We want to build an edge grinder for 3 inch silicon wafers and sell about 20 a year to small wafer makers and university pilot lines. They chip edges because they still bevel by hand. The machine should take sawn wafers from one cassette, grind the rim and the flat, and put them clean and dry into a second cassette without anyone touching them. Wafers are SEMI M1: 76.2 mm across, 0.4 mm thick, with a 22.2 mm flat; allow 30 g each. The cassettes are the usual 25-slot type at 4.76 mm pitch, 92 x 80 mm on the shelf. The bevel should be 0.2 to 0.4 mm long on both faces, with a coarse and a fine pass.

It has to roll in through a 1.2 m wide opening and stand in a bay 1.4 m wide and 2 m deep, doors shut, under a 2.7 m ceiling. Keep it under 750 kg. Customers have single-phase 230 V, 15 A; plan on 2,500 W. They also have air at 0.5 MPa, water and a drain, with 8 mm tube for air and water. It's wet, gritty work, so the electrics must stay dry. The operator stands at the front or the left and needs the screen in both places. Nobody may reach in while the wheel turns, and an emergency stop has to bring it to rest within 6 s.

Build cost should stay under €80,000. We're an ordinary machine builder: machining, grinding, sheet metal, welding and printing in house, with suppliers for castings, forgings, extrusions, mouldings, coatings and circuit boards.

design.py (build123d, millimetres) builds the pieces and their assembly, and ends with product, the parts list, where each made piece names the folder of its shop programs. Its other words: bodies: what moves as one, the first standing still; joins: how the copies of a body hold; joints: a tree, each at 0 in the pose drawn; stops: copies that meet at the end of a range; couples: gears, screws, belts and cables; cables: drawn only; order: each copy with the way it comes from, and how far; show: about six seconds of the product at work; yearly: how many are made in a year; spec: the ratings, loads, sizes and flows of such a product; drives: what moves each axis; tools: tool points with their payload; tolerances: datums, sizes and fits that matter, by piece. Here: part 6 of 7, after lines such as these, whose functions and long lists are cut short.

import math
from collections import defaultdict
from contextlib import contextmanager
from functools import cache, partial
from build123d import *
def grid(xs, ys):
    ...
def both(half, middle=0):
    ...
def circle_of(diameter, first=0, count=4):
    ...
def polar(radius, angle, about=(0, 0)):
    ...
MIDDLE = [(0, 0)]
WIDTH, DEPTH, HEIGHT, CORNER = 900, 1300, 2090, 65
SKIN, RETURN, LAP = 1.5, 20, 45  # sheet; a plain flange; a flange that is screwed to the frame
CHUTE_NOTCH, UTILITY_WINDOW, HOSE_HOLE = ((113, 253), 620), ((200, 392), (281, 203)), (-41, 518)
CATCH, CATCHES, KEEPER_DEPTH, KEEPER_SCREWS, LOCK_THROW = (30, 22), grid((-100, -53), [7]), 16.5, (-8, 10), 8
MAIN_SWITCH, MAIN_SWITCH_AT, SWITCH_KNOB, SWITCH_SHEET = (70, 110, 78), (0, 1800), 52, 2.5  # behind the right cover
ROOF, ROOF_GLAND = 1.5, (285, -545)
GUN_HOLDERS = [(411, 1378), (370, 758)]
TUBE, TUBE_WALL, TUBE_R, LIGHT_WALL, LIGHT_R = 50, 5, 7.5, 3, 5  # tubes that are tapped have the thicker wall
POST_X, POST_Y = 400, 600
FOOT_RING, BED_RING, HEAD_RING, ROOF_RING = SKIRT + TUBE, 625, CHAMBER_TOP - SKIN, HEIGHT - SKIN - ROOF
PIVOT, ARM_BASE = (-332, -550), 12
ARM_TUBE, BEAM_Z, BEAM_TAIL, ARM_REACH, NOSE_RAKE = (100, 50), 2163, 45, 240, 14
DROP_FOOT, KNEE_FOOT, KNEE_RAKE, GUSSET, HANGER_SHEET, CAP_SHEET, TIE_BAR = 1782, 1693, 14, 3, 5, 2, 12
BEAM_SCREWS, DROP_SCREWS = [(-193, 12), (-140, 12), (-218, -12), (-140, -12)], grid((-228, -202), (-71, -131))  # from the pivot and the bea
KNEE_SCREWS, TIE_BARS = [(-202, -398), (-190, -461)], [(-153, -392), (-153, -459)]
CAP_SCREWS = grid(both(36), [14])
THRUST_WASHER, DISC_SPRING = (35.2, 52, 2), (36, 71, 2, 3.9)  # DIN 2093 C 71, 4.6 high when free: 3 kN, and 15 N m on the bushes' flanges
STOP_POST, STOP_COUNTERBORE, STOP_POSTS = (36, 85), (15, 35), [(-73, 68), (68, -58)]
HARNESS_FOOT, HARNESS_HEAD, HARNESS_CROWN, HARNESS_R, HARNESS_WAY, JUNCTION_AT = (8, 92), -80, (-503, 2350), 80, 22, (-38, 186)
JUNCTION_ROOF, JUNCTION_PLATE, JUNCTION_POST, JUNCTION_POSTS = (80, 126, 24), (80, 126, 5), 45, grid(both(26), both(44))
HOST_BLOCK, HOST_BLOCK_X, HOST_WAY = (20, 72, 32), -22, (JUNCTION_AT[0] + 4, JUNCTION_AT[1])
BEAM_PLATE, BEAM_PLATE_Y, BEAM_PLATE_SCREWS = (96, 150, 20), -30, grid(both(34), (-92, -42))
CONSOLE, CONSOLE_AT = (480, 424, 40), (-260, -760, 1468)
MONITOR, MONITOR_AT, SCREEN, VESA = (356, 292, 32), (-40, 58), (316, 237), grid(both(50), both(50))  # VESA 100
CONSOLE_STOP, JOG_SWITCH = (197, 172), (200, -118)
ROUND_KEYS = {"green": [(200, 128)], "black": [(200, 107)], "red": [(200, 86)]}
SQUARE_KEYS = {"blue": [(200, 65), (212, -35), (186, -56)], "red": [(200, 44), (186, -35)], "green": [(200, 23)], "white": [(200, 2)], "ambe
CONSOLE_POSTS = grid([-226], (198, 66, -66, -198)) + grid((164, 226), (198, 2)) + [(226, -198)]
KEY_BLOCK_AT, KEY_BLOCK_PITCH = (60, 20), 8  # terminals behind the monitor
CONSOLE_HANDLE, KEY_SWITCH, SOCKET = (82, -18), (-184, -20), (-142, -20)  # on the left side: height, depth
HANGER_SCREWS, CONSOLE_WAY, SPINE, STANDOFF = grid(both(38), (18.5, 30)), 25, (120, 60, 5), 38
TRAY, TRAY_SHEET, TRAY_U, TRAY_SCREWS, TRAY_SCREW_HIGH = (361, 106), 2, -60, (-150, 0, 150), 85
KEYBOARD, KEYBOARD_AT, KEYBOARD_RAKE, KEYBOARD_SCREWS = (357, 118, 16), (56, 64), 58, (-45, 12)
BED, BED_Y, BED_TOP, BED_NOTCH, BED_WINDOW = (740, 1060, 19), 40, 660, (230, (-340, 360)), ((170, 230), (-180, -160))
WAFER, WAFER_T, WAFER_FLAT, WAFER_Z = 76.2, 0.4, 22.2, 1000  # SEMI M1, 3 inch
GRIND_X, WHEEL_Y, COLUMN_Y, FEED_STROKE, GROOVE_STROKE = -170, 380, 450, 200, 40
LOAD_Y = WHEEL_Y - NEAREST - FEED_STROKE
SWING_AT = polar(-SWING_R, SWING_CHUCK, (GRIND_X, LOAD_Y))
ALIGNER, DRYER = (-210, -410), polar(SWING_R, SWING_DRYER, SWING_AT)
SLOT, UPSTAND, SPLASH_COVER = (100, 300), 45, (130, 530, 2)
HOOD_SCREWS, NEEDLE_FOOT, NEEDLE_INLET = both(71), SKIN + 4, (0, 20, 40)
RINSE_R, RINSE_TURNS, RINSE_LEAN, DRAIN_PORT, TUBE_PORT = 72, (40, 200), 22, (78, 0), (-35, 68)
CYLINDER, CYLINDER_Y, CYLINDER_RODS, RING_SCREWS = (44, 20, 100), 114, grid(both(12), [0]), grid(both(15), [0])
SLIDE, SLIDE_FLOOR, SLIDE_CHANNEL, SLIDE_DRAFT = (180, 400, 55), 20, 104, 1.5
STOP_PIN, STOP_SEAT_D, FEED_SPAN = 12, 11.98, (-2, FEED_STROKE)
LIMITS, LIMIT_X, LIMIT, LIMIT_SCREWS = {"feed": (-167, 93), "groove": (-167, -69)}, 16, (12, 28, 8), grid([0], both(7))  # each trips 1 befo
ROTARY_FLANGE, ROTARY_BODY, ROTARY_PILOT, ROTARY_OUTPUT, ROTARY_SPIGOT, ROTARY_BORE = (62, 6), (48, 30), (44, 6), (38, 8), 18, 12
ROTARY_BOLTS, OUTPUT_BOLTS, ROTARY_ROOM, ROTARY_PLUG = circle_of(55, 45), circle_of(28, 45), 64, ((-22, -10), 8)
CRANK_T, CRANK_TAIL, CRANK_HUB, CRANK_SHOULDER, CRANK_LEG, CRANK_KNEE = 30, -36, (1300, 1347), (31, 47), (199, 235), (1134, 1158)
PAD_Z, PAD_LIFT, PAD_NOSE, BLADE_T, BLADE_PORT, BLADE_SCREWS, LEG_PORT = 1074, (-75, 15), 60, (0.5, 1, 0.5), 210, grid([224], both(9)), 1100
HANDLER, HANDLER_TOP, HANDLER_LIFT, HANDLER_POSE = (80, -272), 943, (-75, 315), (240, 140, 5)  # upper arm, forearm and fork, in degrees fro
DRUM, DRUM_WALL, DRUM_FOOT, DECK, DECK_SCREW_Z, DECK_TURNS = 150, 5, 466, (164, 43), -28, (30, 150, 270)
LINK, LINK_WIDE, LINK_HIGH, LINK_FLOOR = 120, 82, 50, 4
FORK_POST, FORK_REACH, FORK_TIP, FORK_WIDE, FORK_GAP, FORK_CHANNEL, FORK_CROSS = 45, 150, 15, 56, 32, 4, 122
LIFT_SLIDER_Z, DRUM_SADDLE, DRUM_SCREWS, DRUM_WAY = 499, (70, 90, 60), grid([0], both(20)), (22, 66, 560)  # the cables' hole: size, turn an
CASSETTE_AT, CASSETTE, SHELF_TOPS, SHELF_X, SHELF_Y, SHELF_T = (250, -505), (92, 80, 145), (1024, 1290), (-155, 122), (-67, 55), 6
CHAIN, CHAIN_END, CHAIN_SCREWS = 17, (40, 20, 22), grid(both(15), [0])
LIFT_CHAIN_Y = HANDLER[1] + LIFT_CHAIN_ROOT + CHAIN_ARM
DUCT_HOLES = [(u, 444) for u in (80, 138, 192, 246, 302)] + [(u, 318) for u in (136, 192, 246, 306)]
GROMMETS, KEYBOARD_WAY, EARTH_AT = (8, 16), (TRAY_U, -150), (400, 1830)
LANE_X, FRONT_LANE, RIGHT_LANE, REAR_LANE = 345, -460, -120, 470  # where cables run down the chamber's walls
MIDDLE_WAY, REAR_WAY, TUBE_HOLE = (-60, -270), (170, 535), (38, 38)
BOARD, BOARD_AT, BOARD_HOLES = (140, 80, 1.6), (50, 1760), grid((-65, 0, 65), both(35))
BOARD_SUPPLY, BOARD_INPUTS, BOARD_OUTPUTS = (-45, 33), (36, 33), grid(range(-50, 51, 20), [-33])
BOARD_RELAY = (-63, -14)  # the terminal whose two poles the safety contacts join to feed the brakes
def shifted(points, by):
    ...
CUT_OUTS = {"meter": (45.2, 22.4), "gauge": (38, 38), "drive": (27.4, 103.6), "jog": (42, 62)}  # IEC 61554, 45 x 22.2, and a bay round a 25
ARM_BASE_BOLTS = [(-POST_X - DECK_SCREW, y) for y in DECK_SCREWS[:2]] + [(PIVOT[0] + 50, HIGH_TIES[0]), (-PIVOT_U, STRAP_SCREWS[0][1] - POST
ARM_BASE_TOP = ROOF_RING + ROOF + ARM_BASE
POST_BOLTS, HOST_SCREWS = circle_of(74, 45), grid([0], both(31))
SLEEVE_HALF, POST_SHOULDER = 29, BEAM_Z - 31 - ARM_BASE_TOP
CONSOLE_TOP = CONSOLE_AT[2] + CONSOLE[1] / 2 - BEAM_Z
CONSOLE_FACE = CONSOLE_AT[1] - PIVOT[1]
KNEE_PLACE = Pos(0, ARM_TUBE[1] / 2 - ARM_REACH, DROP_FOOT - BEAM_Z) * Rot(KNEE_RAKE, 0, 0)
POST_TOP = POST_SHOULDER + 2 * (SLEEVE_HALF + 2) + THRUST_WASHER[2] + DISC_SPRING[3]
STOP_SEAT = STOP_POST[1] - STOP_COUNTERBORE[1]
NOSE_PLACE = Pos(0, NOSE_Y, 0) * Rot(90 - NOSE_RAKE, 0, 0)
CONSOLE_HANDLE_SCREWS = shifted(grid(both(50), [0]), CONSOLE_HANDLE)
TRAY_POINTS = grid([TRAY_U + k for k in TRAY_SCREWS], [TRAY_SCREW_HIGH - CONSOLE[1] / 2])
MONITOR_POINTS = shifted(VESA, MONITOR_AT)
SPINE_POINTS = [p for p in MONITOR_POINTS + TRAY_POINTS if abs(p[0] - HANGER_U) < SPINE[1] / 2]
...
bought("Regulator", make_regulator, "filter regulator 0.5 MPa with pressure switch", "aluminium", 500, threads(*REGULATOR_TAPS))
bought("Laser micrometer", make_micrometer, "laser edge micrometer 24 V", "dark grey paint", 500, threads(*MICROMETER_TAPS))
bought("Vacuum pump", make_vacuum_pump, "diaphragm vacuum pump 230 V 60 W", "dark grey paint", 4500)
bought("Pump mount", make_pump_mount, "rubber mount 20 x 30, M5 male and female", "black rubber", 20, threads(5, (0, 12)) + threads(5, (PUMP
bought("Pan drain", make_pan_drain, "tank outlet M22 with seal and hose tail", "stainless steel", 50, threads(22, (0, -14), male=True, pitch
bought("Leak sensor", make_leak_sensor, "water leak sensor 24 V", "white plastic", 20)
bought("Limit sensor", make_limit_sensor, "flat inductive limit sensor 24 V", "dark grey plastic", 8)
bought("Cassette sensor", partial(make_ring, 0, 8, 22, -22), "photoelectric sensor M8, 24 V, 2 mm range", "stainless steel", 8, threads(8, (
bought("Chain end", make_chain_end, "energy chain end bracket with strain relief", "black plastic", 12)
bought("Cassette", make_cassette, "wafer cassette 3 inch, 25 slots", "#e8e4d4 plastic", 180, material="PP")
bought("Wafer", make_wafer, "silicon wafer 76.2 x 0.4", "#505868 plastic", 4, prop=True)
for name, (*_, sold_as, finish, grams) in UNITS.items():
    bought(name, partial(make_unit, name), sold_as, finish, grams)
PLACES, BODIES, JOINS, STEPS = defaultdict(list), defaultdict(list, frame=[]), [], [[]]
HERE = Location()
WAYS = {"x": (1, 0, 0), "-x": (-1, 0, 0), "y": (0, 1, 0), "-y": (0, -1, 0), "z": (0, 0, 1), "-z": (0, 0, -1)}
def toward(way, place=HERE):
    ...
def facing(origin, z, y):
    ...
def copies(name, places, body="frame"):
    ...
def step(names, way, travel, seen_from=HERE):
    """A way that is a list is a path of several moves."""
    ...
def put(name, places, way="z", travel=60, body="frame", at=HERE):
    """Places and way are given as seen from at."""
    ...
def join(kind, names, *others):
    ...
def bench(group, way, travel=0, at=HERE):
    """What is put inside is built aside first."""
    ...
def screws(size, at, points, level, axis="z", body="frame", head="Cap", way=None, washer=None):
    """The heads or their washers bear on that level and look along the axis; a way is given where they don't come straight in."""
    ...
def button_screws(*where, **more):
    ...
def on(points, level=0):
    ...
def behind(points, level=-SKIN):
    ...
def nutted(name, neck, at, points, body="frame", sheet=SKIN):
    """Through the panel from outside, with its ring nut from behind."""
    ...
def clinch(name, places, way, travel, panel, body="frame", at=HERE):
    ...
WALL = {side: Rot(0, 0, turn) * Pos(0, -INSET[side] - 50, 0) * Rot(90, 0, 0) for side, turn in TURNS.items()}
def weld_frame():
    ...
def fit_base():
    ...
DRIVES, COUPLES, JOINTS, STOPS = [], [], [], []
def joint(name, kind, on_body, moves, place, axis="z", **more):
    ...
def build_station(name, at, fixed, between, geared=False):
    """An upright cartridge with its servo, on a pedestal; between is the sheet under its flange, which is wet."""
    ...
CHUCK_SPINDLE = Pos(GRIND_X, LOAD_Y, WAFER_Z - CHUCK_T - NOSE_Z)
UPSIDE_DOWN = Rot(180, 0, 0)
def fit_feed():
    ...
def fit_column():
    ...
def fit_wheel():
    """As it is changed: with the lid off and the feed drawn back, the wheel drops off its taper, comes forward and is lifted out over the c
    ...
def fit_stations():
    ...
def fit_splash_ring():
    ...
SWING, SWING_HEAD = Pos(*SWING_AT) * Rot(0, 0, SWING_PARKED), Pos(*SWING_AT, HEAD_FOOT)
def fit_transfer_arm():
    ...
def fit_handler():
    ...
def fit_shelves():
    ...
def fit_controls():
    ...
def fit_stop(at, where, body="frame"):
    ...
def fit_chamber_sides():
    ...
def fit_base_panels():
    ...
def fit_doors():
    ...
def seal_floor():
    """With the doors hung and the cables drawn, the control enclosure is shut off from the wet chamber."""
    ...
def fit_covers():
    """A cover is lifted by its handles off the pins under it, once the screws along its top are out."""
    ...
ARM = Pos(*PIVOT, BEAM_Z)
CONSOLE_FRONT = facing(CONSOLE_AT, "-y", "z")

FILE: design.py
def build_console():
    at, body = CONSOLE_FRONT, "console"
    box = put("Console box", at, body=body)
    clinch("Console standoff", behind(CONSOLE_POSTS, 0), "z", 45, box, body, at)
    studs = shifted(ears("Key terminals"), KEY_BLOCK_AT)
    clinch("Stud", behind(studs, 0), "z", 15, box, body, at)
    put("Key terminals", behind([KEY_BLOCK_AT]), "-z", 45, body, at)
    put("Nut M4", behind(studs, -SKIN - 2), "-z", 45, body, at)
    put("Console spine", HERE, "-z", 45, body, at)
    step(copies("Monitor", at * Pos(*MONITOR_AT), body) + copies("Screen", at * Pos(*MONITOR_AT), body), "z", 30, at)
    tray = at * Pos(TRAY_U, -CONSOLE[1] / 2) * Rot(90, 0, 0)
    put("Keyboard tray", HERE, "y", 30, body, tray)
    put("Cable grommet", Pos(*KEYBOARD_WAY, TRAY_SHEET), "z", 15, body, at)
    screws("M4x12", at, SPINE_POINTS, -SKIN - SPINE[2], "-z", body)
    screws("M4x8", at, [p for p in MONITOR_POINTS + TRAY_POINTS if p not in SPINE_POINTS], -SKIN, "-z", body)
    put("Nut M4", on(TRAY_POINTS, TRAY_SHEET), [(0, 0, 50), (0, 120, 0)], body=body, at=at)
    put("Keyboard", Pos(0, KEYBOARD_AT[0], -KEYBOARD_AT[1]) * Rot(180 + KEYBOARD_RAKE, 0, 0), (0, 0.85, -0.53), 80, body, tray)
    for x, axis in zip(both(TRAY[0] / 2), ("-x", "x")):
        button_screws("M3x6", tray, [(y, -z) for y, z in KEYBOARD_TAPS], x, axis, body)
    fit_stop(at, CONSOLE_STOP, body)
    for shape, keys in (("Round", ROUND_KEYS), ("Square", SQUARE_KEYS)):
        for colour, points in keys.items():
            nutted(f"{shape} {colour} key", 16, at, points, body)
    join("snap", put("Jog switch", Pos(*JOG_SWITCH), "z", 50, body, at), *box)
    side = at * Pos(-CONSOLE[0] / 2, 0) * Rot(0, -90, 90)
    put("Cover handle", Pos(CONSOLE_HANDLE[0], -CONSOLE_HANDLE[1]), "z", 20, body, side)
    screws("M5x8", at, CONSOLE_HANDLE_SCREWS, SKIN - CONSOLE[0] / 2, "x", body)
    for name, (v, w) in (("Key switch", KEY_SWITCH), ("Data socket", SOCKET)):
        nutted(name, 16, side, [(v, -w)], body)


def fit_arm():
    base, body = Pos(*PIVOT, ARM_BASE_TOP), "console"
    put("Arm base", base * Pos(0, 0, -ARM_BASE))
    screws("M5x20", HERE, ARM_BASE_BOLTS, ARM_BASE_TOP)
    put("Pivot post", base)
    screws("M6x18", base, POST_BOLTS, 8)
    stops = put("Stop post", on(STOP_POSTS), at=base)
    screws("M8x60", base, STOP_POSTS, STOP_SEAT)
    junction, eaves = base * Pos(*JUNCTION_AT), JUNCTION_POST + JUNCTION_PLATE[2]
    put("Host terminals", Pos(HOST_BLOCK_X, 0, 0), at=junction)
    screws("M4x12", junction, shifted(HOST_SCREWS, (HOST_BLOCK_X, 0)), 3)
    put("Junction post", on(JUNCTION_POSTS), "z", 15, at=junction)
    put("Junction plate", Pos(0, 0, JUNCTION_POST), "z", 20, at=junction)
    put("Junction roof", Pos(0, 0, eaves), "z", 20, at=junction)
    screws("M4x25", junction, JUNCTION_POSTS, eaves + JUNCTION_ROOF[2] - 10)
    with bench("console arm", [(0, 0, 70), (0, -300, 0)]):
        beam = put("Arm beam", ARM, body=body)
        sleeve = join("weld", put("Pivot sleeve", ARM, "z", 70, body), *beam)
        for end in (ARM * NOSE_PLACE, ARM * facing((0, BEAM_TAIL - CAP_SHEET, 0), "y", "z")):
            join("weld", put("Beam cap", HERE, "z", 20, body, end), *beam)
            button_screws("M3x6", end, CAP_SCREWS, CAP_SHEET, body=body)
        put("Arm grommet", Pos(0, HARNESS_HEAD, ARM_TUBE[1] / 2), "z", 15, body, ARM)
        put("Beam plate", Pos(0, 0, ARM_TUBE[1] / 2), "z", 30, body, ARM)
        screws("M5x20", ARM, BEAM_PLATE_SCREWS, ARM_TUBE[1] / 2 + BEAM_PLATE[2] - 6, body=body)
        with bench("drop", "-z", 40):
            drop = put("Arm drop", Pos(0, ARM_TUBE[1] / 2 - ARM_REACH, 0), body=body, at=ARM)
            join("weld", put("Arm knee", KNEE_PLACE, "-z", 30, body, ARM), *drop)
        bushes = join("press", put("Pivot bush", Pos(0, 0, SLEEVE_HALF), "z", 30, body, ARM) + put("Pivot bush", Pos(0, 0, -SLEEVE_HALF) * UPSIDE_DOWN, "-z", 30, body, ARM), *sleeve)
        for x, axis in zip(both(ARM_TUBE[0] / 2 + GUSSET), ("-x", "x")):
            put("Arm gusset", Pos(x - math.copysign(GUSSET / 2, x), 0, 0), axis, 20, body, ARM)
            button_screws("M5x10", ARM, BEAM_SCREWS + DROP_SCREWS, x, axis, body)
        put("Console hanger", ARM, "-z", 120, body)
        put("Arm grommet", Pos(0, CONSOLE_FACE + CONSOLE_WAY, CONSOLE_TOP + HANGER_SHEET), "-z", 15, body, ARM)
        put("Tie bar", [Pos(0, y, z) for y, z in TIE_BARS], "y", 40, body, ARM)
        for x, axis in zip(both(ARM_TUBE[0] / 2 + HANGER_SHEET), ("-x", "x")):
            button_screws("M5x12", ARM, KNEE_SCREWS + TIE_BARS, x, axis, body)
        with bench("console", "-z", 30):
            build_console()
        screws("M5x12", ARM, shifted(HANGER_SCREWS, (0, CONSOLE_FACE)), CONSOLE_TOP - SKIN - SPINE[2], "-z", body)
        put("Console back", Pos(0, 0, -STANDOFF - SKIN), "-z", 20, body, CONSOLE_FRONT)
        button_screws("M4x8", CONSOLE_FRONT, CONSOLE_POSTS, -STANDOFF - SKIN, "-z", body)
    washer = put("Thrust washer", Pos(0, 0, SLEEVE_HALF + 2), "z", 15, at=ARM)
    put("Disc spring", Pos(0, 0, SLEEVE_HALF + 2 + THRUST_WASHER[2]), "z", 15, at=ARM)
    put("Pivot cap", base * Pos(0, 0, POST_TOP), "z", 15)
    screws("M8x20", base, MIDDLE, POST_TOP + 6, washer="Lock")
    joint("console", "hinge", "frame", body, ARM, "-z", range=(0, 90), holds_by=[washer[0], bushes[0]])
    STOPS.extend([{"joint": "console", "at": 0, "between": [beam[0], stops[1]]}, {"joint": "console", "at": 90, "between": [beam[0], stops[0]]}])


GUNS = [WALL["rear"] * Pos(*where) * Pos(*GUN_PEG) * Pos(0, -0.1) * Rot(0, 0, tilt) for where, tilt in zip(GUN_HOLDERS, (0, 20))]


def fit_guns():
    """The upper gun hangs before the wide door, and is taken off its peg before that opens."""
    put("Wash gun", GUNS[0], "y", 40, "upper gun")
    joint("upper gun", "slide", "frame", "upper gun", GUNS[0], range=(0, 480), loose=True)
    join("rests", put("Wash gun", GUNS[1], "y", 40), "Gun holder-2")


weld_frame()
fit_base()
fit_feed()
fit_column()
CHUCK_COPY = build_station("chuck", CHUCK_SPINDLE, "feed", SPLASH_COVER[2], geared=True)
fit_wheel()
fit_stations()
fit_splash_ring()
fit_transfer_arm()
fit_handler()
join("rests", put("Wafer", Pos(GRIND_X, LOAD_Y, WAFER_Z), "z", 30, "chuck"), *CHUCK_COPY)  # vacuum holds it
fit_controls()
fit_chamber_sides()
fit_base_panels()
fit_shelves()
join("rests", put("Cassette", Pos(*CASSETTE_AT, SHELF_TOPS[0]), [(0, 0, 25), (0, -250, 0)]), "Cassette shelf-1")
fit_doors()
seal_floor()
fit_covers()
fit_arm()
fit_guns()



CABLES = []
WIRE, EARTH, AIR, WATER = "black rubber", "#8fb020 plastic", "#2f7fd8 plastic", "#d8dce0 plastic"
DECK_RUN, BED_RUN, BASE_RUN, LAYER = HEAD_RING + 30, BED_TOP + 8, 520, 12  # heights of the runs, and from one to the next
WATER_SLEEVE = [(-60, 617.5, 793), (-175, 617.5, 948)]  # a black sleeve guards the water tube where it crosses the rear door's notch
MOTOR_PLUG, BRAKE_PLUG, SAFETY_PLUG, DATA_PLUG, POWER_PLUG = range(5)
INVERTER_CONTROL, INVERTER_MAINS = 1, 2
TRAP_DRAIN, TRAP_DRY, TRAP_WET = range(3)
CHAINS = {"feed": ((1, 2), "y", FEED_SPAN, 20), "lift": ((3, 4), "-z", HANDLER_LIFT, 30)}  # its two ends, the way to its bend, the stroke and the slack
CHAIN_PASS = (280, LIFT_CHAIN_Y - 100)  # from this y on, tubes and leads run high, and left of this x, so that the lift's chain stays under them at full lift
WHEEL_SLACK = (-250, 410, 1455)  # the wheel motor's cable bows out to here, and so follows the groove slide to both stops
DRIVE_OF = dict(zip(("lift", "shoulder", "elbow", "wrist", "aligner", "dryer", "chuck", "swing", "pad", "feed", "groove"),
                    [("Servo drive 100 W", k) for k in range(1, 10)] + [("Servo drive 400 W", k) for k in (1, 2)]))
IN_LIFT_CHAIN = dict(zip(("shoulder", "elbow", "wrist", "fork"), grid(both(2.5), both(2.5))))


def along(axis, to):
    """A move along one axis, to a coordinate or level with a point."""
    return lambda at: tuple((to[k] if isinstance(to, tuple) else to) if k == axis else at[k] for k in range(3))


X, Y, Z = (partial(along, axis) for axis in range(3))


def walked(moves):
    corners = []
    for move in moves:
        corners.append(move(corners[-1]) if callable(move) else move)
    return corners


def rounded(corners, radius):
    """Points with their headings, along straight runs and round corners."""
    corners = [Vector(c) for c in corners]
    ways = [(b - a).normalized() for a, b in zip(corners, corners[1:])]
    points = [(corners[0], ways[0])]
    for corner, before, after in zip(corners[1:], ways, ways[1:]):
        back = radius * math.tan(math.radians(before.get_angle(after)) / 2)
        if back > 0.01:
            points += [(corner - before * back, before), (corner + after * back, after)]
    return points + [(corners[-1], ways[-1])]


def flowing(*corners, ends=None, count=12):
    curve = Spline(*corners, tangents=ends)
    return [(curve @ (k / count), curve % (k / count)) for k in range(count + 1)]


def coiled(corners, turns, radius):
    """A helix round a path, with four points to the turn; it opens out toward its end."""
    spine, count, places = Spline(*corners), 4 * turns, []
    for k in range(count + 1):
        share, turn = (k / count) ** 1.7 * 0.6 + k / count * 0.4, k * math.pi / 2
        across = (spine % share).cross(Vector(0, 1, 0)).normalized()
        places.append(spine @ share + (across * math.cos(turn) + across.cross(spine % share) * math.sin(turn)) * radius)
    return [(b, (c - a).normalized()) for a, b, c in zip(places, places[1:], places[2:])]


def cable(d, finish, *stretches):
    """Each stretch is a body with its points; from one body to the next the cable hangs in a loop."""
    through = [[body, [round(v, 2) for v in at], [round(v, 3) for v in way]] for body, points in stretches for at, way in points]
    CABLES.append({"d": d, "finish": finish, "through": through})


def lead(d, *route, finish=WIRE, body="frame"):
    """A route is points and moves; a body's name begins the stretch that this body carries."""
    stretches = [(body, [])]
    for item in route:
        if isinstance(item, str):
            stretches.append((item, []))
        else:
            stretches[-1][1].append(item)
    cable(d, finish, *[(name, rounded(walked(moves), 3.2 * d)) for name, moves in stretches])


def through_floor():
    """The diameter and place of each cable and tube where it passes the control floor."""
    return [(run["d"], *a[:2]) for run in CABLES for (_, a, _), (_, b, _) in zip(run["through"], run["through"][1:]) if min(a[2], b[2]) < HEAD_RING < max(a[2], b[2])]


def spot(name, copy, *at):
    return tuple((PLACES[name][copy - 1] * Pos(*at)).position)

def socket(name, copy=1, plug=0, aside=0, up=0):
    """The floor of a unit's plug; plugs count from below."""
    _, high, deep, plugs = UNITS[name][:4]
    return spot(name, copy, aside, (plug - (plugs - 1) / 2) * high / plugs + up, deep + 3)


def motor_plug(name, copy=1):
    size, length = MOTORS[name][:2]
    return spot(name, copy, 0, -size / 2 - 7, 13 - length)


def drive(axis, plug=MOTOR_PLUG, aside=0):
    return socket(*DRIVE_OF[axis], plug, aside)


def terminal(way, row=0, strip=1):
    return socket("Terminal strip", strip, 0, 9 * way - 49.5, 9 * row - 4.5)


def pad(at):
    return spot("Interface board", 1, *at, BOARD[2])


def fitting(copy):
    return spot("Air fitting", copy, 0, 0, 14)


def union(copy, outside=False):
    return spot("Bulkhead union", copy, 0, 0, 20 if outside else -14)


def jumper(d, a, b, x):
    lead(d, a, X(x), (x, *b[1:]), b)


def in_chain(axis, aside=0, outward=0):
    """The way through an energy chain, from its fixed end to its moving one."""
    ends, way, span, slack = CHAINS[axis]
    fixed, moving = (Vector(spot("Chain end", copy, 0, 0, CHAIN_END[2] / 2)) for copy in ends)
    way = Vector(WAYS[way])
    bend = (fixed + moving).dot(way) / 2 + (span[1] - span[0]) / 4 + slack
    there, back = (end + way * (bend - end.dot(way)) for end in (fixed, moving))
    across = (back - there).normalized()
    a, b = (way.cross(across) * aside + across * side for side in both(outward))
    return [tuple(fixed + a), tuple(there + a), axis, tuple(back + b), tuple(moving + b)]


def into_drum(name, to):
    """Down into the lift's chain, through it and through the drum's wall, to under that point."""
    (aside, outward), (_, turn, level) = IN_LIFT_CHAIN[name], DRUM_WAY
    way = in_chain("lift", aside, outward)
    return [(*way[0][:2], 690), *way, Z(level + aside), (*polar(DRUM / 4, turn + 2 * outward, HANDLER), level + aside), (*to[:2], level + 50)]


def in_link(copy, x, y, z):
    return spot("Handler link", copy, x, y, z)


def through_link(copy, y, top):
    """Up out of one hollow shaft, along the link's floor, and up into the next."""
    return [in_link(copy, x, y, z) for x, z in ((0, -10), (0, 24), (36, 24), (70, LINK_FLOOR + 2.5), (LINK, LINK_FLOOR + 2.5), (LINK, top))]


def rotary_plug(copy):
    return spot("Rotary actuator", copy, ROTARY_PLUG[0][0], 0, -ROTARY_BODY[1] - ROTARY_PLUG[1] / 2)


def onto_head(aside):
    """Up beside the head with slack for its lift, and in an arch down through its cap."""
    x, y, crown = SWING_AT[0] + 72, SWING_AT[1] + aside, HEAD_FOOT + 112
    return [(155, y + 14, 1130), (x + 30, y + 14, 1130), Z(1170), "pad", (x, y, HEAD_FOOT - 10), (x, y, crown - 30), (x - 30, y, crown), (SWING_AT[0], y, crown)]


def hang_chains():
    for axis in CHAINS:
        lead(CHAIN, *in_chain(axis), finish="black plastic")


def wire_motors():
    left = -LANE_X
    end = motor_plug("Small servo", 2)
    lead(8, drive("aligner"), X(-114), Z(DECK_RUN + 2 * LAYER), Y(FRONT_LANE - 2 * LAYER), X(left), Z(end), X(end), end)
    end = motor_plug("Small servo", 3)
    lead(8, drive("dryer"), X(-162), Z(DECK_RUN), Y(-542), X(LANE_X + LAYER), Y(RIGHT_LANE + 2 * LAYER), Z(end), Y(-30), X(end), end)
    end, way = motor_plug("Small servo"), in_chain("feed", -4)
    lead(8, drive("chuck"), X(-174), Z(DECK_RUN + LAYER), Y(FRONT_LANE), X(left - 8), Z(740), Y(-60), (way[0][0], -60, way[0][2]), *way, Y(LOAD_Y - 77), (end[0], LOAD_Y - 77, end[2]), end)
    end = motor_plug("Feed servo")
    lead(8, drive("feed"), X(-186), Z(DECK_RUN), Y(FRONT_LANE + 2 * LAYER), X(left - 8), Z(800), Y(end), X(end), end)
    end = motor_plug("Groove servo")
    lead(8, drive("groove"), X(-135), Z(DECK_RUN + LAYER), Y(end), Z(end), end)
    end, down = spot("Wheel motor", 1, 0, 0, -152), WAYS["-z"]
    to_seal = rounded(walked([socket("Inverter", 1, 0, -8), X(-150), Z(DECK_RUN + 2 * LAYER), Y(435), Z(HEAD_RING - LAYER)]), 32)
    cable(10, WIRE, ("frame", to_seal + [(WHEEL_SLACK, down)]), ("groove", [((*end[:2], end[2] + LAYER), down), (end, down)]))
    end = motor_plug("Small brake servo")
    lead(8, drive("pad"), X(-198), Z(DECK_RUN), Y(548), X(56), Z(1040), X(150), Z(end), Y(305), X(end), end)
    end = spot("Rotary actuator", 1, sum(ROTARY_PLUG[0]) / 2, 0, -ROTARY_BODY[1] - ROTARY_PLUG[1])
    lead(4, drive("swing"), X(-210), Z(DECK_RUN + LAYER), Y(536), X(68), Z(1130), X(155), *onto_head(2.5), Z(end[2] + 24), (*end[:2], end[2] + 7), end)


def wire_handler():
    def down(k, name):
        return [drive(name), X(-108 - 6 * k), Z(DECK_RUN + LAYER), Y(-524 - 6 * k), X(LANE_X + 6 * k), Y(RIGHT_LANE - 2 * LAYER), Z(760)]

    end = motor_plug("Small brake servo", 2)
    lead(8, drive("lift"), X(-90), Z(DECK_RUN), Y(-530), X(LANE_X - LAYER), Y(RIGHT_LANE + 2 * LAYER), Z(end), Y(-230), X(end), end)
    end = rotary_plug(2)
    beside = (end[0] - 20, *end[1:])
    lead(4, *down(0, "shoulder"), *into_drum("shoulder", beside), beside, end)
    end, shaft = rotary_plug(3), in_link(1, 3.5, 0, -50)
    lead(4, *down(1, "elbow"), *into_drum("elbow", shaft), shaft, "shoulder", in_link(1, 3.5, 0, -10), Z(end), end)
    end, shaft = rotary_plug(4), in_link(1, 0, 2.5, -50)
    lead(4, *down(2, "wrist"), *into_drum("wrist", shaft), shaft, "shoulder", *through_link(1, 2.5, 25), "elbow", in_link(2, 0, 2.5, -10), Z(end), end)


def wire_limits():
    """The sensors' leads are tied along the channel's wall, and go to their drive."""
    for k in (0, 1):
        for axis, slide, onward in (("feed", FEED_SLIDE, [X(-362), Y(FRONT_LANE + 20 + 4 * k), Z(DECK_RUN + 3 * LAYER + 4 * k), X(-180)]),
                                    ("groove", GROOVE_SLIDE, [X(-15), Y(540 + 4 * k), X(40), Z(DECK_RUN + 3 * LAYER + 4 * k), X(-120)])):
            side, end = (LIMIT_X + LIMIT[0] / 2, LIMITS[axis][k], SLIDE_FLOOR + LIMIT[2] / 2), drive(axis, SAFETY_PLUG)
            inside = [tuple((slide * Pos(*p)).position) for p in walked([side, X(SLIDE_CHANNEL / 2 - 3), Z(48 - 4 * k), Y(SLIDE[1] / 2 + 16 - 4 * k)])]
            lead(3, *inside, *onward, Y(end), Z(end[2] + 4 * k - 2), X(end))
    for copy in (1, 2):
        start, end = spot("Cassette sensor", copy, 4, 0, -19.5), terminal(copy, 0, 2)
        lead(3, start, X(POST_X - 4 * copy), Y(TUBE / 2 + 8 - POST_Y), Z(1550 + 4 * copy), Y(FRONT_LANE + 10), X(LANE_X - 4 * copy), Z(1725 + 4 * copy), Y(end), Z(end), end)


def wire_supply():
    top, foot = (spot("Main switch", 1, 0, v, MAIN_SWITCH[2] / 2) for v in both(MAIN_SWITCH[1] / 2)[::-1])
    lead(12, (*ROOF_GLAND, HEIGHT + 58), Z(2015), Y(top), X(top), top)
    end = socket("Mains filter", 1, 1)
    lead(8, foot, Z(1690), Y(end), X(225), Z(end), end)
    jumper(8, socket("Mains filter"), terminal(11, 1), 205)
    jumper(8, terminal(10, 1), socket("Contactor", 1, 0), 235)
    jumper(8, socket("Contactor", 1, 1), socket("Contactor", 2, 1), 230)
    end = socket("Inverter", 1, INVERTER_MAINS, -8)
    lead(8, socket("Contactor", 2), X(250), Z(1700), Y(400), X(-70), Z(end), Y(end), end)
    chain = [("Inverter", 1, INVERTER_MAINS)] + [(*DRIVE_OF[axis], POWER_PLUG) for axis in list(DRIVE_OF)[::-1]]
    for a, b in zip(chain, chain[1:]):
        jumper(7, socket(*a, 5), socket(*b, -5), -105)
    chain = [(*DRIVE_OF[axis], DATA_PLUG) for axis in DRIVE_OF] + [("Inverter", 1, INVERTER_CONTROL)]
    for a, b in zip(chain, chain[1:]):
        jumper(5, socket(*a, -5), socket(*b, 5), -100)
    end = drive("lift", DATA_PLUG, 5)
    lead(5, socket("Computer", 1, 2, -45), X(290), Y(-492), X(-70), (-70, *end[1:]), end)
    jumper(6, terminal(9, 1), socket("Power supply", 1, 1), 270)
    jumper(5, socket("Power supply", 1, 0, -8), pad(BOARD_SUPPLY), 255)
    jumper(5, socket("Power supply", 1, 0, 8), terminal(0, 1), 262)
    jumper(5, terminal(1, 1), socket("Computer", 1, 0, 40), 282)
    jumper(5, socket("Computer", 1, 1, 40), pad(BOARD_INPUTS), 290)
    jumper(5, socket("Computer", 1, 2, 40), terminal(2, 1), 298)
    jumper(6, terminal(0), terminal(11, 0, 2), 200)
    jumper(6, terminal(10, 0, 2), socket("Computer", 1, 4, 40), 290)
    for k, (axis, output) in enumerate(zip(("lift", "pad", "groove"), BOARD_OUTPUTS)):
        end = drive(axis, BRAKE_PLUG)
        lead(4, pad(output), X(150), Z(1688 + 6 * k), Y(-385 - 6 * k), X(-96 - 6 * k), Z(end), Y(end), end)
    for copy, output in enumerate(BOARD_OUTPUTS[4:], 1):
        end = spot("Fan", copy, 0, 0, -38)
        lead(4, pad(output), X(165 + 8 * copy), Z(1680 + 6 * copy), Y(555), X(end), Z(end), end)


def wire_earth():
    """Backplate, frame, roof and the front, left, right and rear covers each have a lead of their own from the earth bar."""
    ways = [socket("Earth bar", 1, 0, 7 * k - 24.5) for k in range(8)]
    lead(4, terminal(11), X(180), Y(ways[0][1] - 50), (180, *ways[0][1:]), ways[0], finish=EARTH)
    plate = spot("Earth lug", 1, 0, -17, 2.75)
    lead(4, ways[1], X(150), (150, *plate[1:]), plate, finish=EARTH)
    for copy, lane in enumerate((None, None, -585, 548, None, 585), 2):
        end, before, above = (spot("Earth lug", copy, 0, y, z) for y, z in ((-17, 2.75), (-50, 2.75), (-50, 55)))
        out = 300 + 8 * copy
        across = [Y(lane), X(above)] if lane else []
        lead(4, ways[copy], X(out), Z(above), *across, above, before, end, finish=EARTH)


def wire_front():
    """The front cover's buttons, lamps and meters go to the second terminal strip, and the disk drives to the computer."""
    tails = [spot(name, copy, 0, 0, -deep) for name, count, deep in (
        ("Halt button", 1, 30), ("Start button", 1, 30), ("Power lamp", 1, 30), ("Hour meter", 1, 50), ("Pressure display", 4, 35),
        ("Knob", 2, 30), ("Signal lamp", 1, 0), ("Disk drive", 2, 130)) for copy in range(1, count + 1)]
    for k, tail in enumerate(tails):
        end = terminal(k, 1, 2) if k < len(tails) - 2 else socket("Computer", 1, 4, 10 * k - 120)
        lead(4, tail, Y(-503 + 5 * (k % 3)), X(315 + 5 * k), (315 + 5 * k, end[1] - 60, end[2]), Y(end), end)


def wire_stops():
    end = socket("Safety relay", 1, 0, 0, 10)
    lead(5, spot("Stop button", 1, 0, 0, -32), X(-300), Z(1712), Y(-440), X(300), Y(end), Z(end), end)
    for copy in range(1, 5):
        start, end = spot("Door catch", copy, 5, 0, 3.5), socket("Guard relay", 1, 0, -2.5, 9 - 4.5 * copy)
        lead(4, (*start[:2], start[2] - CATCH[1] / 2), Z(1552), Y(math.copysign(540, start[1])), Z(1665 + 5 * copy), X(305 + 5 * copy), Y(end), Z(end), end)
    for k, s in enumerate((-1, 1)):
        front, rear, onward = (spot("Pane switch", 2 * k + copy, 0, -11, z) for copy, z in ((1, -45), (2, -45), (2, -25)))
        end = socket("Guard relay", 1, 0, 2.5, 3 * s)
        lead(4, front, X(s * 385), Y(rear), rear)
        lead(4, onward, X(s * 360), Z(1700), Y(540), X(290 - 6 * k), Y(end), Z(end), end)


def wire_safety():
    """What the safety relay switches, the guard relay, and the standstill monitor with the four guard locks."""
    def relay(aside, up):
        return socket("Safety relay", 1, 1, aside, up)

    def guard(aside, up):
        return socket("Guard relay", 1, 1, aside, up)

    def monitor(plug, aside, up=0):
        return socket("Standstill monitor", 1, plug, aside, up)

    jumper(4, terminal(3, 1), relay(0, -7), 250)
    jumper(4, relay(0, -11), pad(BOARD_RELAY), 275)  # two cores: fused 24 V out, the brake rail back
    for copy in (1, 2):
        jumper(4, relay(5 * copy - 7.5, 7), socket("Contactor", copy, 1, -8, -6), 255 - 5 * copy)
    for k, end in enumerate((drive("groove", SAFETY_PLUG, -7), socket("Inverter", 1, INVERTER_CONTROL, -8))):
        lead(5, relay(8, 6 * k - 3), X(262 + 6 * k), Z(1690), Y(415 + 7 * k), X(-112 - 6 * k), Z(end), Y(end), end)
    for a, b in zip(DRIVE_OF, list(DRIVE_OF)[1:]):
        jumper(5, drive(a, SAFETY_PLUG, -7), drive(b, SAFETY_PLUG, 7), -100)
    end = monitor(0, 0)
    lead(5, socket("Inverter", 1, 0, 8), X(-60), Z(1712), Y(435), X(245), Z(end[2] - 60), Y(end), Z(end), end)
    jumper(4, terminal(4, 1), monitor(1, -8, -8), 256)
    jumper(4, relay(8, 10), monitor(1, -8, 8), 275)
    jumper(4, terminal(9, 0, 2), guard(0, -8), 245)
    jumper(4, guard(8, 0), relay(-8, 0), 242)
    jumper(5, guard(8, 8), monitor(1, -2, 10), 350)
    jumper(4, socket("Computer", 1, 4, 48, 3), guard(-8, 4), 278)  # the request to open
    jumper(4, socket("Computer", 1, 4, 48, -2), monitor(1, -2, -10), 358)
    to_floor = ([X(-LANE_X), Y(-70)], [X(LANE_X), Y(REAR_LANE - 20)], [X(LANE_X + 14), Y(FRONT_LANE + 20)], [X(-10), Y(548), X(95)])
    for k, way in enumerate(to_floor):
        end = monitor(1, 4, 6 * k - 9)
        lead(5, spot("Guard lock", k + 1, 0, 0, -56), *way, Z(1726 + 6 * k), *([] if k == 3 else [Y(548)]), X(284 + 6 * k), Y(end), Z(end), end)


def wire_utilities():
    def down(k, start, *rest, d=5):
        x, y = LANE_X - 12 + 5 * k, REAR_LANE + 5 * k
        lead(d, start, X(x), Z(1685 + 6 * k), Y(y), *rest)

    for k, start in ((0, pad(BOARD_OUTPUTS[3])), (1, terminal(7))):
        end = socket("Water valve", 1, 2, 16 * k - 8)
        down(k, start, Z(1030 + 8 * k), Y(596), X(end), Z(end), end)
    end = socket("Valve manifold", 1, 0, 32)
    down(2, terminal(4), Z(BASE_RUN - 6), Y(-60), X(230), Y(-400), X(end[0] - 60), Y(-545), (end[0], -545, end[2] + 60), Z(end), end)
    end = spot("Regulator", 1, *REGULATOR_PLUG)
    down(3, terminal(5), Z(BASE_RUN - 12), Y(-70), X(CHAIN_PASS), Y(CHAIN_PASS), X(end), Y(end), end)
    end = spot("Leak sensor", 1, 0, 28, 14)
    down(4, terminal(6), Z(BASE_RUN - 60), X(end), Y(end), end, d=4)
    end = spot("Vacuum pump", 1, -100, 0, 62)
    down(5, terminal(8), Z(BASE_RUN + 10), Y(-40), X(-350), Z(end), Y(end), end, d=6)
    end = socket("Vacuum switch", 1, 1)
    down(6, terminal(9), Z(BASE_RUN - 18), Y(-50), X(222), Y(-400), X(end), Y(-490), Z(end), end, d=4)
    end = spot("Laser micrometer", 1, -75, 0, 0)
    lead(5, terminal(0, 0, 2), X(285), Z(1740), Y(-500), X(-LANE_X - 8), Y(FRONT_LANE + LAYER), Z(end), Y(end), end)
    end = spot("Host terminals", 1, HOST_BLOCK[0] / 2, 0, HOST_BLOCK[2] - 8)
    lead(5, socket("Computer", 1, 1, -45), X(280), Y(-488), Z(2000), X(PIVOT[0] + HOST_WAY[0]), Y(end), Z(end), end)


def in_console(u, v):
    """At the depth of the keys' terminals."""
    return tuple((CONSOLE_FRONT * Pos(u, v, -22)).position)


def wire_console():
    foot, head, arm = (PIVOT[0] + HARNESS_FOOT[0], PIVOT[1] + HARNESS_FOOT[1]), PIVOT[1] + HARNESS_HEAD, BEAM_Z + ARM_TUBE[1] / 2
    x = PIVOT[0] + HARNESS_FOOT[0] / 2

    def loop(a, b):
        """Points of the loop over the roof: a to the side of its middle line, b toward its inside."""
        rise = [((foot[0] + a, foot[1] - b, ARM_BASE_TOP), (0, 0, 1)), ((x + a, HARNESS_CROWN[0] + HARNESS_R - b, HARNESS_CROWN[1] - HARNESS_R), (0, 0, 1)),
                ((x + a, HARNESS_CROWN[0], HARNESS_CROWN[1] - b), (0, -1, 0))]
        return rise, [((x + a, head + 30 + 0.8 * b, arm + 104 - 0.6 * b), (0, -0.55, -0.835)), ((PIVOT[0] + a, head + b, arm), (0, 0, -1))]

    cable(25, WIRE, *zip(("frame", "console"), loop(0, 0)))
    stop, data, keyboard = in_console(CONSOLE_STOP[0] - 9.5, CONSOLE_STOP[1]), spot("Data socket", 1, 0, 0, -30), spot("Keyboard", 1, 0, 0, -KEYBOARD[2] / 2)
    monitor, keys = spot("Monitor", 1, 0, 0, 0), in_console(KEY_BLOCK_AT[0], KEY_BLOCK_AT[1] + UNITS["Key terminals"][1] / 2)
    runs = [(6, socket("Safety relay", 1, 1), [Z(stop), stop]),
            (4, terminal(1, 0, 2), [Z(1640), (monitor[0] + 5, -733, 1570), Z(monitor), Y(monitor)]),
            (7, socket("Computer", 1, 4, 20), [Z(1612), X(keys), (*keys[:2], 1570), keys]),
            (4, socket("Computer", 1, 3, 40), [Z(data), (data[0] + 60, *data[1:]), data]),
            (6, socket("Computer", 1, 3, 20), [Z(1640), (monitor[0] - 4, -733, 1570), Z(monitor), Y(monitor)]),
            (4, socket("Computer", 1, 3, 30), [Z(1420), (keyboard[0], -734, 1360), Z(CONSOLE_AT[2] + KEYBOARD_WAY[1]), Y(-780), (keyboard[0], -795, 1307), keyboard])]
    for k, ((d, start, rest), (a, b)) in enumerate(zip(runs, circle_of(12, count=6))):
        (rise, fall), level = loop(a, b), 2029 - 7 * k
        inside = [start, X(320 - 8 * k), Z(level), Y(-486 - 6 * k), X(foot[0] + 60), (foot[0] + a, foot[1] - b, level), Z(ARM_BASE_TOP - 20)]
        down = [(PIVOT[0] + a, head + b, arm - 1), Z(BEAM_Z - b), Y(PIVOT[1] - ARM_REACH + 28 + b), Z(DROP_FOOT), (PIVOT[0] + a, CONSOLE_AT[1] + CONSOLE_WAY + b, KNEE_FOOT + 10), *rest]
        cable(d, WIRE, ("frame", rounded(walked(inside), 3.1 * d) + rise), ("console", fall + rounded(walked(down), 3.1 * d)))


def wire_keys():
    """Each of the eleven keys, the jog switch and the key switch has a lead of its own to the terminal block."""
    (u, v), (wide, high) = KEY_BLOCK_AT, UNITS["Key terminals"][:2]
    round_about = {SQUARE_KEYS["white"][0]: -16.5, SQUARE_KEYS["blue"][1]: 16.5, SQUARE_KEYS["amber"][0]: -18}  # past a standoff or another key
    routes = [[(JOG_SWITCH[0] - CUT_OUTS["jog"][0] / 2 + 0.2, JOG_SWITCH[1] + 15)]]
    for a, b in [p for kind in (ROUND_KEYS, SQUARE_KEYS) for points in kind.values() for p in points]:
        aside = round_about.get((a, b))
        routes.append([(a, b + math.copysign(6.5, aside)), (a, b + aside)] if aside else [(a - 6.5, b)])
    for k, route in enumerate(sorted(routes, key=lambda route: route[-1][1])):
        way = v + KEY_BLOCK_PITCH * (k - (len(routes) - 1) / 2)
        lead(3, *[in_console(*p) for p in (*route, (150, route[-1][1]), (u + wide, way), (u + wide / 2, way))], body="console")
    start, end = spot("Key switch", 1, 0, 0, -30), in_console(u, v - high / 2)
    lead(3, start, X(end), Z(end), body="console")


def pipe_air():
    """The wet lines of chuck, dryer and blade each pass a trap before their valve, and a display watches each of them and the aligner; a switch watches the fork's."""
    def valve(k, up=0):
        return socket("Valve manifold", 1, 0, 8 * k - 32, up)

    def trap(copy, plug, aside=0):
        return socket("Water trap", copy, plug, aside)

    def rise(k, start, *rest):
        lead(4, start, Y(-535 - 15 * (k > 4)), Z(BASE_RUN + 6 * k), *rest, finish=AIR)

    start, end = spot("Vacuum pump", 1, 70, -20, 156), socket("Valve manifold", 1, 0, 22)
    lead(8, start, Z(450), Y(-560), X(end), Z(end), end, finish=AIR)
    end = socket("Valve manifold", 1, 0, 13, -8)
    port = {name: spot("Regulator", 1, *at) for name, at in REGULATOR_PORTS.items()}
    lead(8, port["valves"], X(200), (end[0], port["valves"][1], end[2]), end, finish=AIR)
    lead(8, union(3), Y(520), Z(port["in"]), X(360), Y(-300), (390, -400, port["in"][2]), Y(port["in"]), port["in"], finish=AIR)
    lead(8, port["gun"], X(250), Z(205), Y(-480), X(360), Y(480), (union(2)[0], 480, union(2)[2]), union(2), finish=AIR)
    for copy in (1, 2, 3):
        end, out = trap(copy, TRAP_DRY, -5), -520 - 5 * copy
        lead(4, valve(copy + 1), Y(out), (end[0], out, end[2]), end, finish=AIR)
    for copy in (3, 2):
        end = trap(copy - 1, TRAP_DRAIN, 5)
        lead(6, trap(copy, TRAP_DRAIN, -5), Y(-515), X(end), end, finish=WATER)
    end = union(4)
    lead(6, trap(1, TRAP_DRAIN, -5), Y(-520), Z(end[2] + 5), X(-96), Y(560), (end[0], 560, end[2]), end, finish=WATER)
    for k, start in enumerate([valve(0, 8)] + [trap(copy, TRAP_DRY, 5) for copy in (1, 2, 3)]):
        end = spot("Pressure display", k + 1, 0, -10, -35)
        lead(4, start, Y(-519), Z(435 + 6 * k), Y(-420), X(250 + 6 * k), Y(CHAIN_PASS), Z(BASE_RUN + 15 - 6 * k), Y(RIGHT_LANE), X(LANE_X - 4 + 6 * k), Z(1700 + 6 * k), Y(-590 + 5 * k), X(end), Z(end), end, finish=AIR)
    end = fitting(3)
    rise(0, valve(0), X(MIDDLE_WAY[0]), Y(MIDDLE_WAY[1] - 8), Z(BED_RUN + 30), X(end), Y(end[1] + 20), Z(end), end)
    end = fitting(1)
    rise(1, valve(1), X(BED_NOTCH[0] + 10), Y(330), Z(BED_RUN + 6), X(145), Y(575), Z(1170), X(-60), "groove", (-121, 555, 1140), Y(end[1] - 16), Z(end), X(end), end)
    end, way, hole = fitting(2), in_chain("feed", 4), (GRIND_X + TUBE_HOLE[0], LOAD_Y + TUBE_HOLE[1])
    rise(2, trap(1, TRAP_WET), X(MIDDLE_WAY[0] - 8), Y(MIDDLE_WAY[1]), Z(way[0]), X(way[0]), *way, Y(LOAD_Y - 47), Z(815), Y(LOAD_Y + 68), X(hole[0]), Y(hole[1]), Z(end), Y(LOAD_Y + 73), X(end), end)
    end = fitting(4)
    rise(3, trap(2, TRAP_WET), X(BED_NOTCH[0] + 16), Y(DRYER[1] + TUBE_PORT[1]), Z(BED_RUN + 2 * LAYER), X(end[0] + TUBE_PORT[0]), Z(end), X(end), end)
    end, way = spot("Air elbow", 1, *ELBOW_MOUTH), onto_head(-2.5)
    under = [tuple((SWING * Pos(r, 0, z)).position) for r, z in ((0, CRANK_HUB[1]), (0, CRANK_HUB[0] - 16), (36, CRANK_HUB[0] - 16), (CRANK_LEG[0] - ELBOW_MOUTH[2], CRANK_KNEE[0]))]
    rise(4, trap(3, TRAP_WET), X(BED_NOTCH[0] + 40), Y(way[0]), Z(way[0]), *way, Z(HEAD_FOOT + 50), "swing", *under, end)
    end, shaft = fitting(5), in_link(1, 0, -2.5, -50)
    way = into_drum("fork", shaft)
    rise(5, valve(0, -8), X(310), Y(way[0]), Z(720), X(way[0]), *way, shaft, "shoulder", *through_link(1, -2.5, 25), "elbow", *through_link(2, -2.5, 25), "wrist", (*end[:2], end[2] - 6), end)
    end = socket("Vacuum switch")
    lead(4, valve(5, 8), Y(-519), (end[0], -519, end[2]), end, finish=AIR)
    for k, z in enumerate(both(CYLINDER[2] / 2 - 14), 1):
        end = spot("Ring cylinder", 1, CYLINDER[0] / 2, 0, z)
        rise(5 + k, valve(k, -8), X(BED_NOTCH[0] + 16 + 6 * k), Y(end), Z(end), end)


def pipe_water():
    """One station of the valve block feeds both grinding nozzles, and the other both rinse nozzles. The sixth rear union and those on the basin's back are spare."""
    end = socket("Water valve", 1, 0, -12)
    foot, head = WATER_SLEEVE
    lead(8, union(1), Y(REAR_WAY[1]), Z(BASE_RUN), X(REAR_WAY[0]), Z(700), Y(foot), X(9), foot, head, (-198, foot[1], 979), Z(1070), (-140, 602.5, 1070), X(end), Z(end), end, finish=WATER)
    lead(14, foot, head)
    for k in (0, 1):
        end = spot("Needle valve", k + 1, *NEEDLE_INLET)
        lead(6, socket("Water valve", 1, 1, 8 * k - 4), Y(580), Z(end), Y(end[1] + 21), X(end), end, finish=WATER)
    for k, nozzle in enumerate(RINSE_NOZZLES):
        end = spot(nozzle, 1, 0, 0, -NOZZLE_TAIL)
        lead(6, socket("Water valve", 1, 1, 12 + 8 * k), Y(580), Z(800 - 8 * k), X(160 - 8 * k), Y(290), *([X(end)] if k else [(end[0], 240, 800)]), Y(end), end, finish=WATER)
    lead(8, union(7), Y(550), X(union(5)), union(5), finish=WATER)


def hang_hoses():
    """The black hose draws mist from under the hood and the brown one drains the dryer; their free ends are parked in the duct plate until the machine is sited."""
    plate, out, back = POST_Y + TUBE / 2, (0, 1, 0), (0, -1, 0)
    mist, drain = (spot("Hose cuff", copy, 0, 0, 0) for copy in (1, 2))
    for finish, route, bow, (u, v) in (("#2c2826 plastic", [mist, Z(HOSE_HOLE[1]), (-HOSE_HOLE[0], 520, HOSE_HOLE[1])], [(25, 735, 420), (-70, 755, 325)], DUCT_HOLES[6]),
                                       ("#7c7058 plastic", [drain, Z(320), (12, 370, 290)], [(-50, 765, 250), (-210, 770, 250)], DUCT_HOLES[8])):
        inside = walked([*route, Y(plate - 30)])
        x, _, z = inside[-1]
        cable(30, finish, ("frame", rounded(inside, 89) + flowing((x, plate - 10, z), *bow, (-u, plate - 20, v), ends=(out, back))))
    upper, lower = (spot("Wash gun", copy, 5, -128, 15) for copy in (1, 2))
    coil = coiled([(-100, 690, 325), (-215, 695, 420), (-295, 700, 560), (-345, 705, 780), (-375, 690, 980)], 30, 17)
    cable(5, AIR, ("frame", [(union(2, True), out), ((-70, 685, 250), (0, 0, 1))] + coil + [((-392, 680, 1040), (-0.15, 0, 0.99))]), ("upper gun", [(upper, (0, 0, 1))]))
    coil = coiled([(-262, 690, 610), (-250, 690, 540), (-280, 680, 490), (-320, 678, 478)], 9, 17)
    feed = rounded([union(5, True), (-230, 668, 205), (-230, 668, 600)], 18)
    cable(5, WIRE, ("frame", feed + coil + flowing((-350, 675, 460), (-415, 670, 500), lower, ends=((-1, 0, 0), toward("y", GUNS[1])), count=4)))


hang_chains()
wire_motors()
wire_handler()
wire_limits()
wire_supply()
wire_earth()
wire_front()
wire_stops()
wire_safety()
wire_utilities()
wire_console()
wire_keys()
pipe_air()
pipe_water()
hang_hoses()

FORK_AT, PAD_AT = spot("Fork face", 1, FORK_REACH, 0, BLADE_T[2]), spot("Suction lip", 1, 0, 0, 0)
HAND_OVER_LIFT = PAD_AT[2] - WAFER_T - FORK_AT[2]


def fork_to(at, heading, back=0, hand=1):
    """The handler's angles that put the fork's wafer there, or so far short of it; the elbow stands out to the left or to the right."""
    x, y = polar(-FORK_REACH - back, heading, (at[0] - HANDLER[0], at[1] - HANDLER[1]))
    way, fold = (math.degrees(math.atan2(y, x)) + 90) % 360 - 90, hand * math.degrees(math.acos(math.hypot(x, y) / 2 / LINK))
    upper, fore, fork = (to - now for to, now in zip((way + fold, way - fold, heading), HANDLER_POSE))
    return {"shoulder": upper, "elbow": fore - upper, "wrist": fork - fore}

@cache
def shape(name):
    return PIECES[name][0]()


if __name__ == "__main__":
    assembly = Compound(children=[
        *[place * shape("Caster plate") for place in PLACES["Caster plate"]],  # Caster plate
        *[place * shape("Front post") for place in PLACES["Front post"]],  # Front post
        *[place * shape("Rear post") for place in PLACES["Rear post"]],  # Rear post
        *[place * shape("Side rail") for place in PLACES["Side rail"]],  # Side rail
        *[place * shape("End rail") for place in PLACES["End rail"]],  # End rail
        *[place * shape("Port rail") for place in PLACES["Port rail"]],  # Port rail
        *[place * shape("Low tie") for place in PLACES["Low tie"]],  # Low tie
        *[place * shape("Side sill") for place in PLACES["Side sill"]],  # Side sill
        *[place * shape("Upright") for place in PLACES["Upright"]],  # Upright
        *[place * shape("Panel lug") for place in PLACES["Panel lug"]],  # Panel lug
        *[place * shape("Bed pad") for place in PLACES["Bed pad"]],  # Bed pad
        *[place * shape("Door rail") for place in PLACES["Door rail"]],  # Door rail
        *[place * shape("Sill stub") for place in PLACES["Sill stub"]],  # Sill stub
        *[place * shape("Head rail") for place in PLACES["Head rail"]],  # Head rail
        *[place * shape("Head tie") for place in PLACES["Head tie"]],  # Head tie
        *[place * shape("Roof tie") for place in PLACES["Roof tie"]],  # Roof tie
        *[place * shape("Caster fork") for place in PLACES["Caster fork"]],  # Caster fork
        *[place * shape("Caster wheel") for place in PLACES["Caster wheel"]],  # Caster wheel
        *[place * shape("Cap screw M6x12") for place in PLACES["Cap screw M6x12"]],  # Cap screw M6x12
        *[place * shape("Key pin") for place in PLACES["Key pin"]],  # Key pin
        *[place * shape("Nut M16") for place in PLACES["Nut M16"]],  # Nut M16
        *[place * shape("Levelling foot") for place in PLACES["Levelling foot"]],  # Levelling foot
        *[place * shape("Floor pan") for place in PLACES["Floor pan"]],  # Floor pan
        *[place * shape("Pan stud") for place in PLACES["Pan stud"]],  # Pan stud
        *[place * shape("Pan end") for place in PLACES["Pan end"]],  # Pan end
        *[place * shape("Sealing washer M5") for place in PLACES["Sealing washer M5"]],  # Sealing washer M5
        *[place * shape("Cap screw M5x10") for place in PLACES["Cap screw M5x10"]],  # Cap screw M5x10
        *[place * shape("Pan drain") for place in PLACES["Pan drain"]],  # Pan drain
        *[place * shape("Ring nut 22") for place in PLACES["Ring nut 22"]],  # Ring nut 22
        *[place * shape("Leak sensor") for place in PLACES["Leak sensor"]],  # Leak sensor
        *[place * shape("Pump mount") for place in PLACES["Pump mount"]],  # Pump mount
        *[place * shape("Vacuum pump") for place in PLACES["Vacuum pump"]],  # Vacuum pump
        *[place * shape("Lock nut M5") for place in PLACES["Lock nut M5"]],  # Lock nut M5
        *[place * shape("Air plate") for place in PLACES["Air plate"]],  # Air plate
        *[place * shape("Valve manifold") for place in PLACES["Valve manifold"]],  # Valve manifold
        *[place * shape("Cap screw M4x6") for place in PLACES["Cap screw M4x6"]],  # Cap screw M4x6
        *[place * shape("Water trap") for place in PLACES["Water trap"]],  # Water trap
        *[place * shape("Vacuum switch") for place in PLACES["Vacuum switch"]],  # Vacuum switch
        *[place * shape("Regulator stand") for place in PLACES["Regulator stand"]],  # Regulator stand
        *[place * shape("Regulator") for place in PLACES["Regulator"]],  # Regulator
        *[place * shape("Cap screw M4x10") for place in PLACES["Cap screw M4x10"]],  # Cap screw M4x10
        *[place * shape("Duct plate") for place in PLACES["Duct plate"]],  # Duct plate
        *[place * shape("Button screw M5x10") for place in PLACES["Button screw M5x10"]],  # Button screw M5x10
        *[place * shape("Port plate") for place in PLACES["Port plate"]],  # Port plate
        *[place * shape("Bulkhead union") for place in PLACES["Bulkhead union"]],  # Bulkhead union
        *[place * shape("Ring nut 16") for place in PLACES["Ring nut 16"]],  # Ring nut 16
        *[place * shape("Bed shim") for place in PLACES["Bed shim"]],  # Bed shim
        *[place * shape("Bed") for place in PLACES["Bed"]],  # Bed
        *[place * shape("Cap screw M10x30") for place in PLACES["Cap screw M10x30"]],  # Cap screw M10x30
        *[place * shape("Dowel") for place in PLACES["Dowel"]],  # Dowel
        *[place * shape("Chain end") for place in PLACES["Chain end"]],  # Chain end
        *[place * shape("Cap screw M4x30") for place in PLACES["Cap screw M4x30"]],  # Cap screw M4x30
        *[place * shape("Slide base") for place in PLACES["Slide base"]],  # Slide base
        *[place * shape("Stop pin") for place in PLACES["Stop pin"]],  # Stop pin
        *[place * shape("Limit sensor") for place in PLACES["Limit sensor"]],  # Limit sensor
        *[place * shape("Cap screw M3x10") for place in PLACES["Cap screw M3x10"]],  # Cap screw M3x10
        *[place * shape("Ball screw") for place in PLACES["Ball screw"]],  # Ball screw
        *[place * shape("Ball nut") for place in PLACES["Ball nut"]],  # Ball nut
        *[place * shape("Nut block") for place in PLACES["Nut block"]],  # Nut block
        *[place * shape("Cap screw M5x20") for place in PLACES["Cap screw M5x20"]],  # Cap screw M5x20
        *[place * shape("Thrust block") for place in PLACES["Thrust block"]],  # Thrust block
        *[place * shape("Bearing 7001 outer ring") for place in PLACES["Bearing 7001 outer ring"]],  # Bearing 7001 outer ring
        *[place * shape("Bearing 7001 inner ring") for place in PLACES["Bearing 7001 inner ring"]],  # Bearing 7001 inner ring
        *[place * shape("Thrust cover") for place in PLACES["Thrust cover"]],  # Thrust cover
        *[place * shape("Cap screw M4x12") for place in PLACES["Cap screw M4x12"]],  # Cap screw M4x12
        *[place * shape("Screw collar") for place in PLACES["Screw collar"]],  # Screw collar
        *[place * shape("Screw locknut") for place in PLACES["Screw locknut"]],  # Screw locknut
        *[place * shape("Bearing 6000 outer ring") for place in PLACES["Bearing 6000 outer ring"]],  # Bearing 6000 outer ring
        *[place * shape("Bearing 6000 inner ring") for place in PLACES["Bearing 6000 inner ring"]],  # Bearing 6000 inner ring
        *[place * shape("Tail block") for place in PLACES["Tail block"]],  # Tail block
        *[place * shape("Large coupling") for place in PLACES["Large coupling"]],  # Large coupling
        *[place * shape("Motor block") for place in PLACES["Motor block"]],  # Motor block
        *[place * shape("Cap screw M6x25") for place in PLACES["Cap screw M6x25"]],  # Cap screw M6x25
        *[place * shape("Feed servo") for place in PLACES["Feed servo"]],  # Feed servo
        *[place * shape("Feed servo shaft") for place in PLACES["Feed servo shaft"]],  # Feed servo shaft
        *[place * shape("Cap screw M5x14") for place in PLACES["Cap screw M5x14"]],  # Cap screw M5x14
        *[place * shape("Guide rail") for place in PLACES["Guide rail"]],  # Guide rail
        *[place * shape("Guide block") for place in PLACES["Guide block"]],  # Guide block
        *[place * shape("Cap screw M8x35") for place in PLACES["Cap screw M8x35"]],  # Cap screw M8x35
        *[place * shape("Feed saddle") for place in PLACES["Feed saddle"]],  # Feed saddle
        *[place * shape("Chain bracket") for place in PLACES["Chain bracket"]],  # Chain bracket
        *[place * shape("Cap screw M4x25") for place in PLACES["Cap screw M4x25"]],  # Cap screw M4x25
        *[place * shape("Chuck pedestal") for place in PLACES["Chuck pedestal"]],  # Chuck pedestal
        *[place * shape("Basin post") for place in PLACES["Basin post"]],  # Basin post
        *[place * shape("Basin") for place in PLACES["Basin"]],  # Basin
        *[place * shape("Basin front") for place in PLACES["Basin front"]],  # Basin front
        *[place * shape("Basin back") for place in PLACES["Basin back"]],  # Basin back
        *[place * shape("Basin stay") for place in PLACES["Basin stay"]],  # Basin stay
        *[place * shape("Union plate") for place in PLACES["Union plate"]],  # Union plate
        *[place * shape("Mist pipe") for place in PLACES["Mist pipe"]],  # Mist pipe
        *[place * shape("Hose cuff") for place in PLACES["Hose cuff"]],  # Hose cuff
        *[place * shape("Upstand") for place in PLACES["Upstand"]],  # Upstand
        *[place * shape("Chute") for place in PLACES["Chute"]],  # Chute
        *[place * shape("Chute back") for place in PLACES["Chute back"]],  # Chute back
        *[place * shape("Chute end") for place in PLACES["Chute end"]],  # Chute end
        *[place * shape("Drain pipe") for place in PLACES["Drain pipe"]],  # Drain pipe
        *[place * shape("Basin plug") for place in PLACES["Basin plug"]],  # Basin plug
        *[place * shape("Door buffer") for place in PLACES["Door buffer"]],  # Door buffer
        *[place * shape("Sealing washer M8") for place in PLACES["Sealing washer M8"]],  # Sealing washer M8
        *[place * shape("Cap screw M8x16") for place in PLACES["Cap screw M8x16"]],  # Cap screw M8x16
        *[place * shape("Splash cover") for place in PLACES["Splash cover"]],  # Splash cover
        *[place * shape("Stud") for place in PLACES["Stud"]],  # Stud
        *[place * shape("Stainless stud") for place in PLACES["Stainless stud"]],  # Stainless stud
        *[place * shape("Tube grommet") for place in PLACES["Tube grommet"]],  # Tube grommet
        *[place * shape("Column base") for place in PLACES["Column base"]],  # Column base
        *[place * shape("Column") for place in PLACES["Column"]],  # Column
        *[place * shape("Cap screw M10x35") for place in PLACES["Cap screw M10x35"]],  # Cap screw M10x35
        *[place * shape("Unit stand") for place in PLACES["Unit stand"]],  # Unit stand
        *[place * shape("Water valve") for place in PLACES["Water valve"]],  # Water valve
        *[place * shape("Cap screw M6x18") for place in PLACES["Cap screw M6x18"]],  # Cap screw M6x18
        *[place * shape("Groove servo") for place in PLACES["Groove servo"]],  # Groove servo
        *[place * shape("Groove servo shaft") for place in PLACES["Groove servo shaft"]],  # Groove servo shaft
        *[place * shape("Groove saddle") for place in PLACES["Groove saddle"]],  # Groove saddle
        *[place * shape("Spindle bracket") for place in PLACES["Spindle bracket"]],  # Spindle bracket
        *[place * shape("Cap screw M6x40") for place in PLACES["Cap screw M6x40"]],  # Cap screw M6x40
        *[place * shape("Wheel hood") for place in PLACES["Wheel hood"]],  # Wheel hood
        *[place * shape("Hood skirt") for place in PLACES["Hood skirt"]],  # Hood skirt
        *[place * shape("Hood wiper") for place in PLACES["Hood wiper"]],  # Hood wiper
        *[place * shape("Wheel shaft") for place in PLACES["Wheel shaft"]],  # Wheel shaft
        *[place * shape("Bearing 7004 outer ring") for place in PLACES["Bearing 7004 outer ring"]],  # Bearing 7004 outer ring
        *[place * shape("Bearing 7004 inner ring") for place in PLACES["Bearing 7004 inner ring"]],  # Bearing 7004 inner ring
        *[place * shape("Bearing spacer") for place in PLACES["Bearing spacer"]],  # Bearing spacer
        *[place * shape("Wheel housing") for place in PLACES["Wheel housing"]],  # Wheel housing
        *[place * shape("Wave spring") for place in PLACES["Wave spring"]],  # Wave spring
        *[place * shape("Spindle locknut") for place in PLACES["Spindle locknut"]],  # Spindle locknut
        *[place * shape("Large motor flange") for place in PLACES["Large motor flange"]],  # Large motor flange
        *[place * shape("Cap screw M5x35") for place in PLACES["Cap screw M5x35"]],  # Cap screw M5x35
        *[place * shape("Wheel motor") for place in PLACES["Wheel motor"]],  # Wheel motor
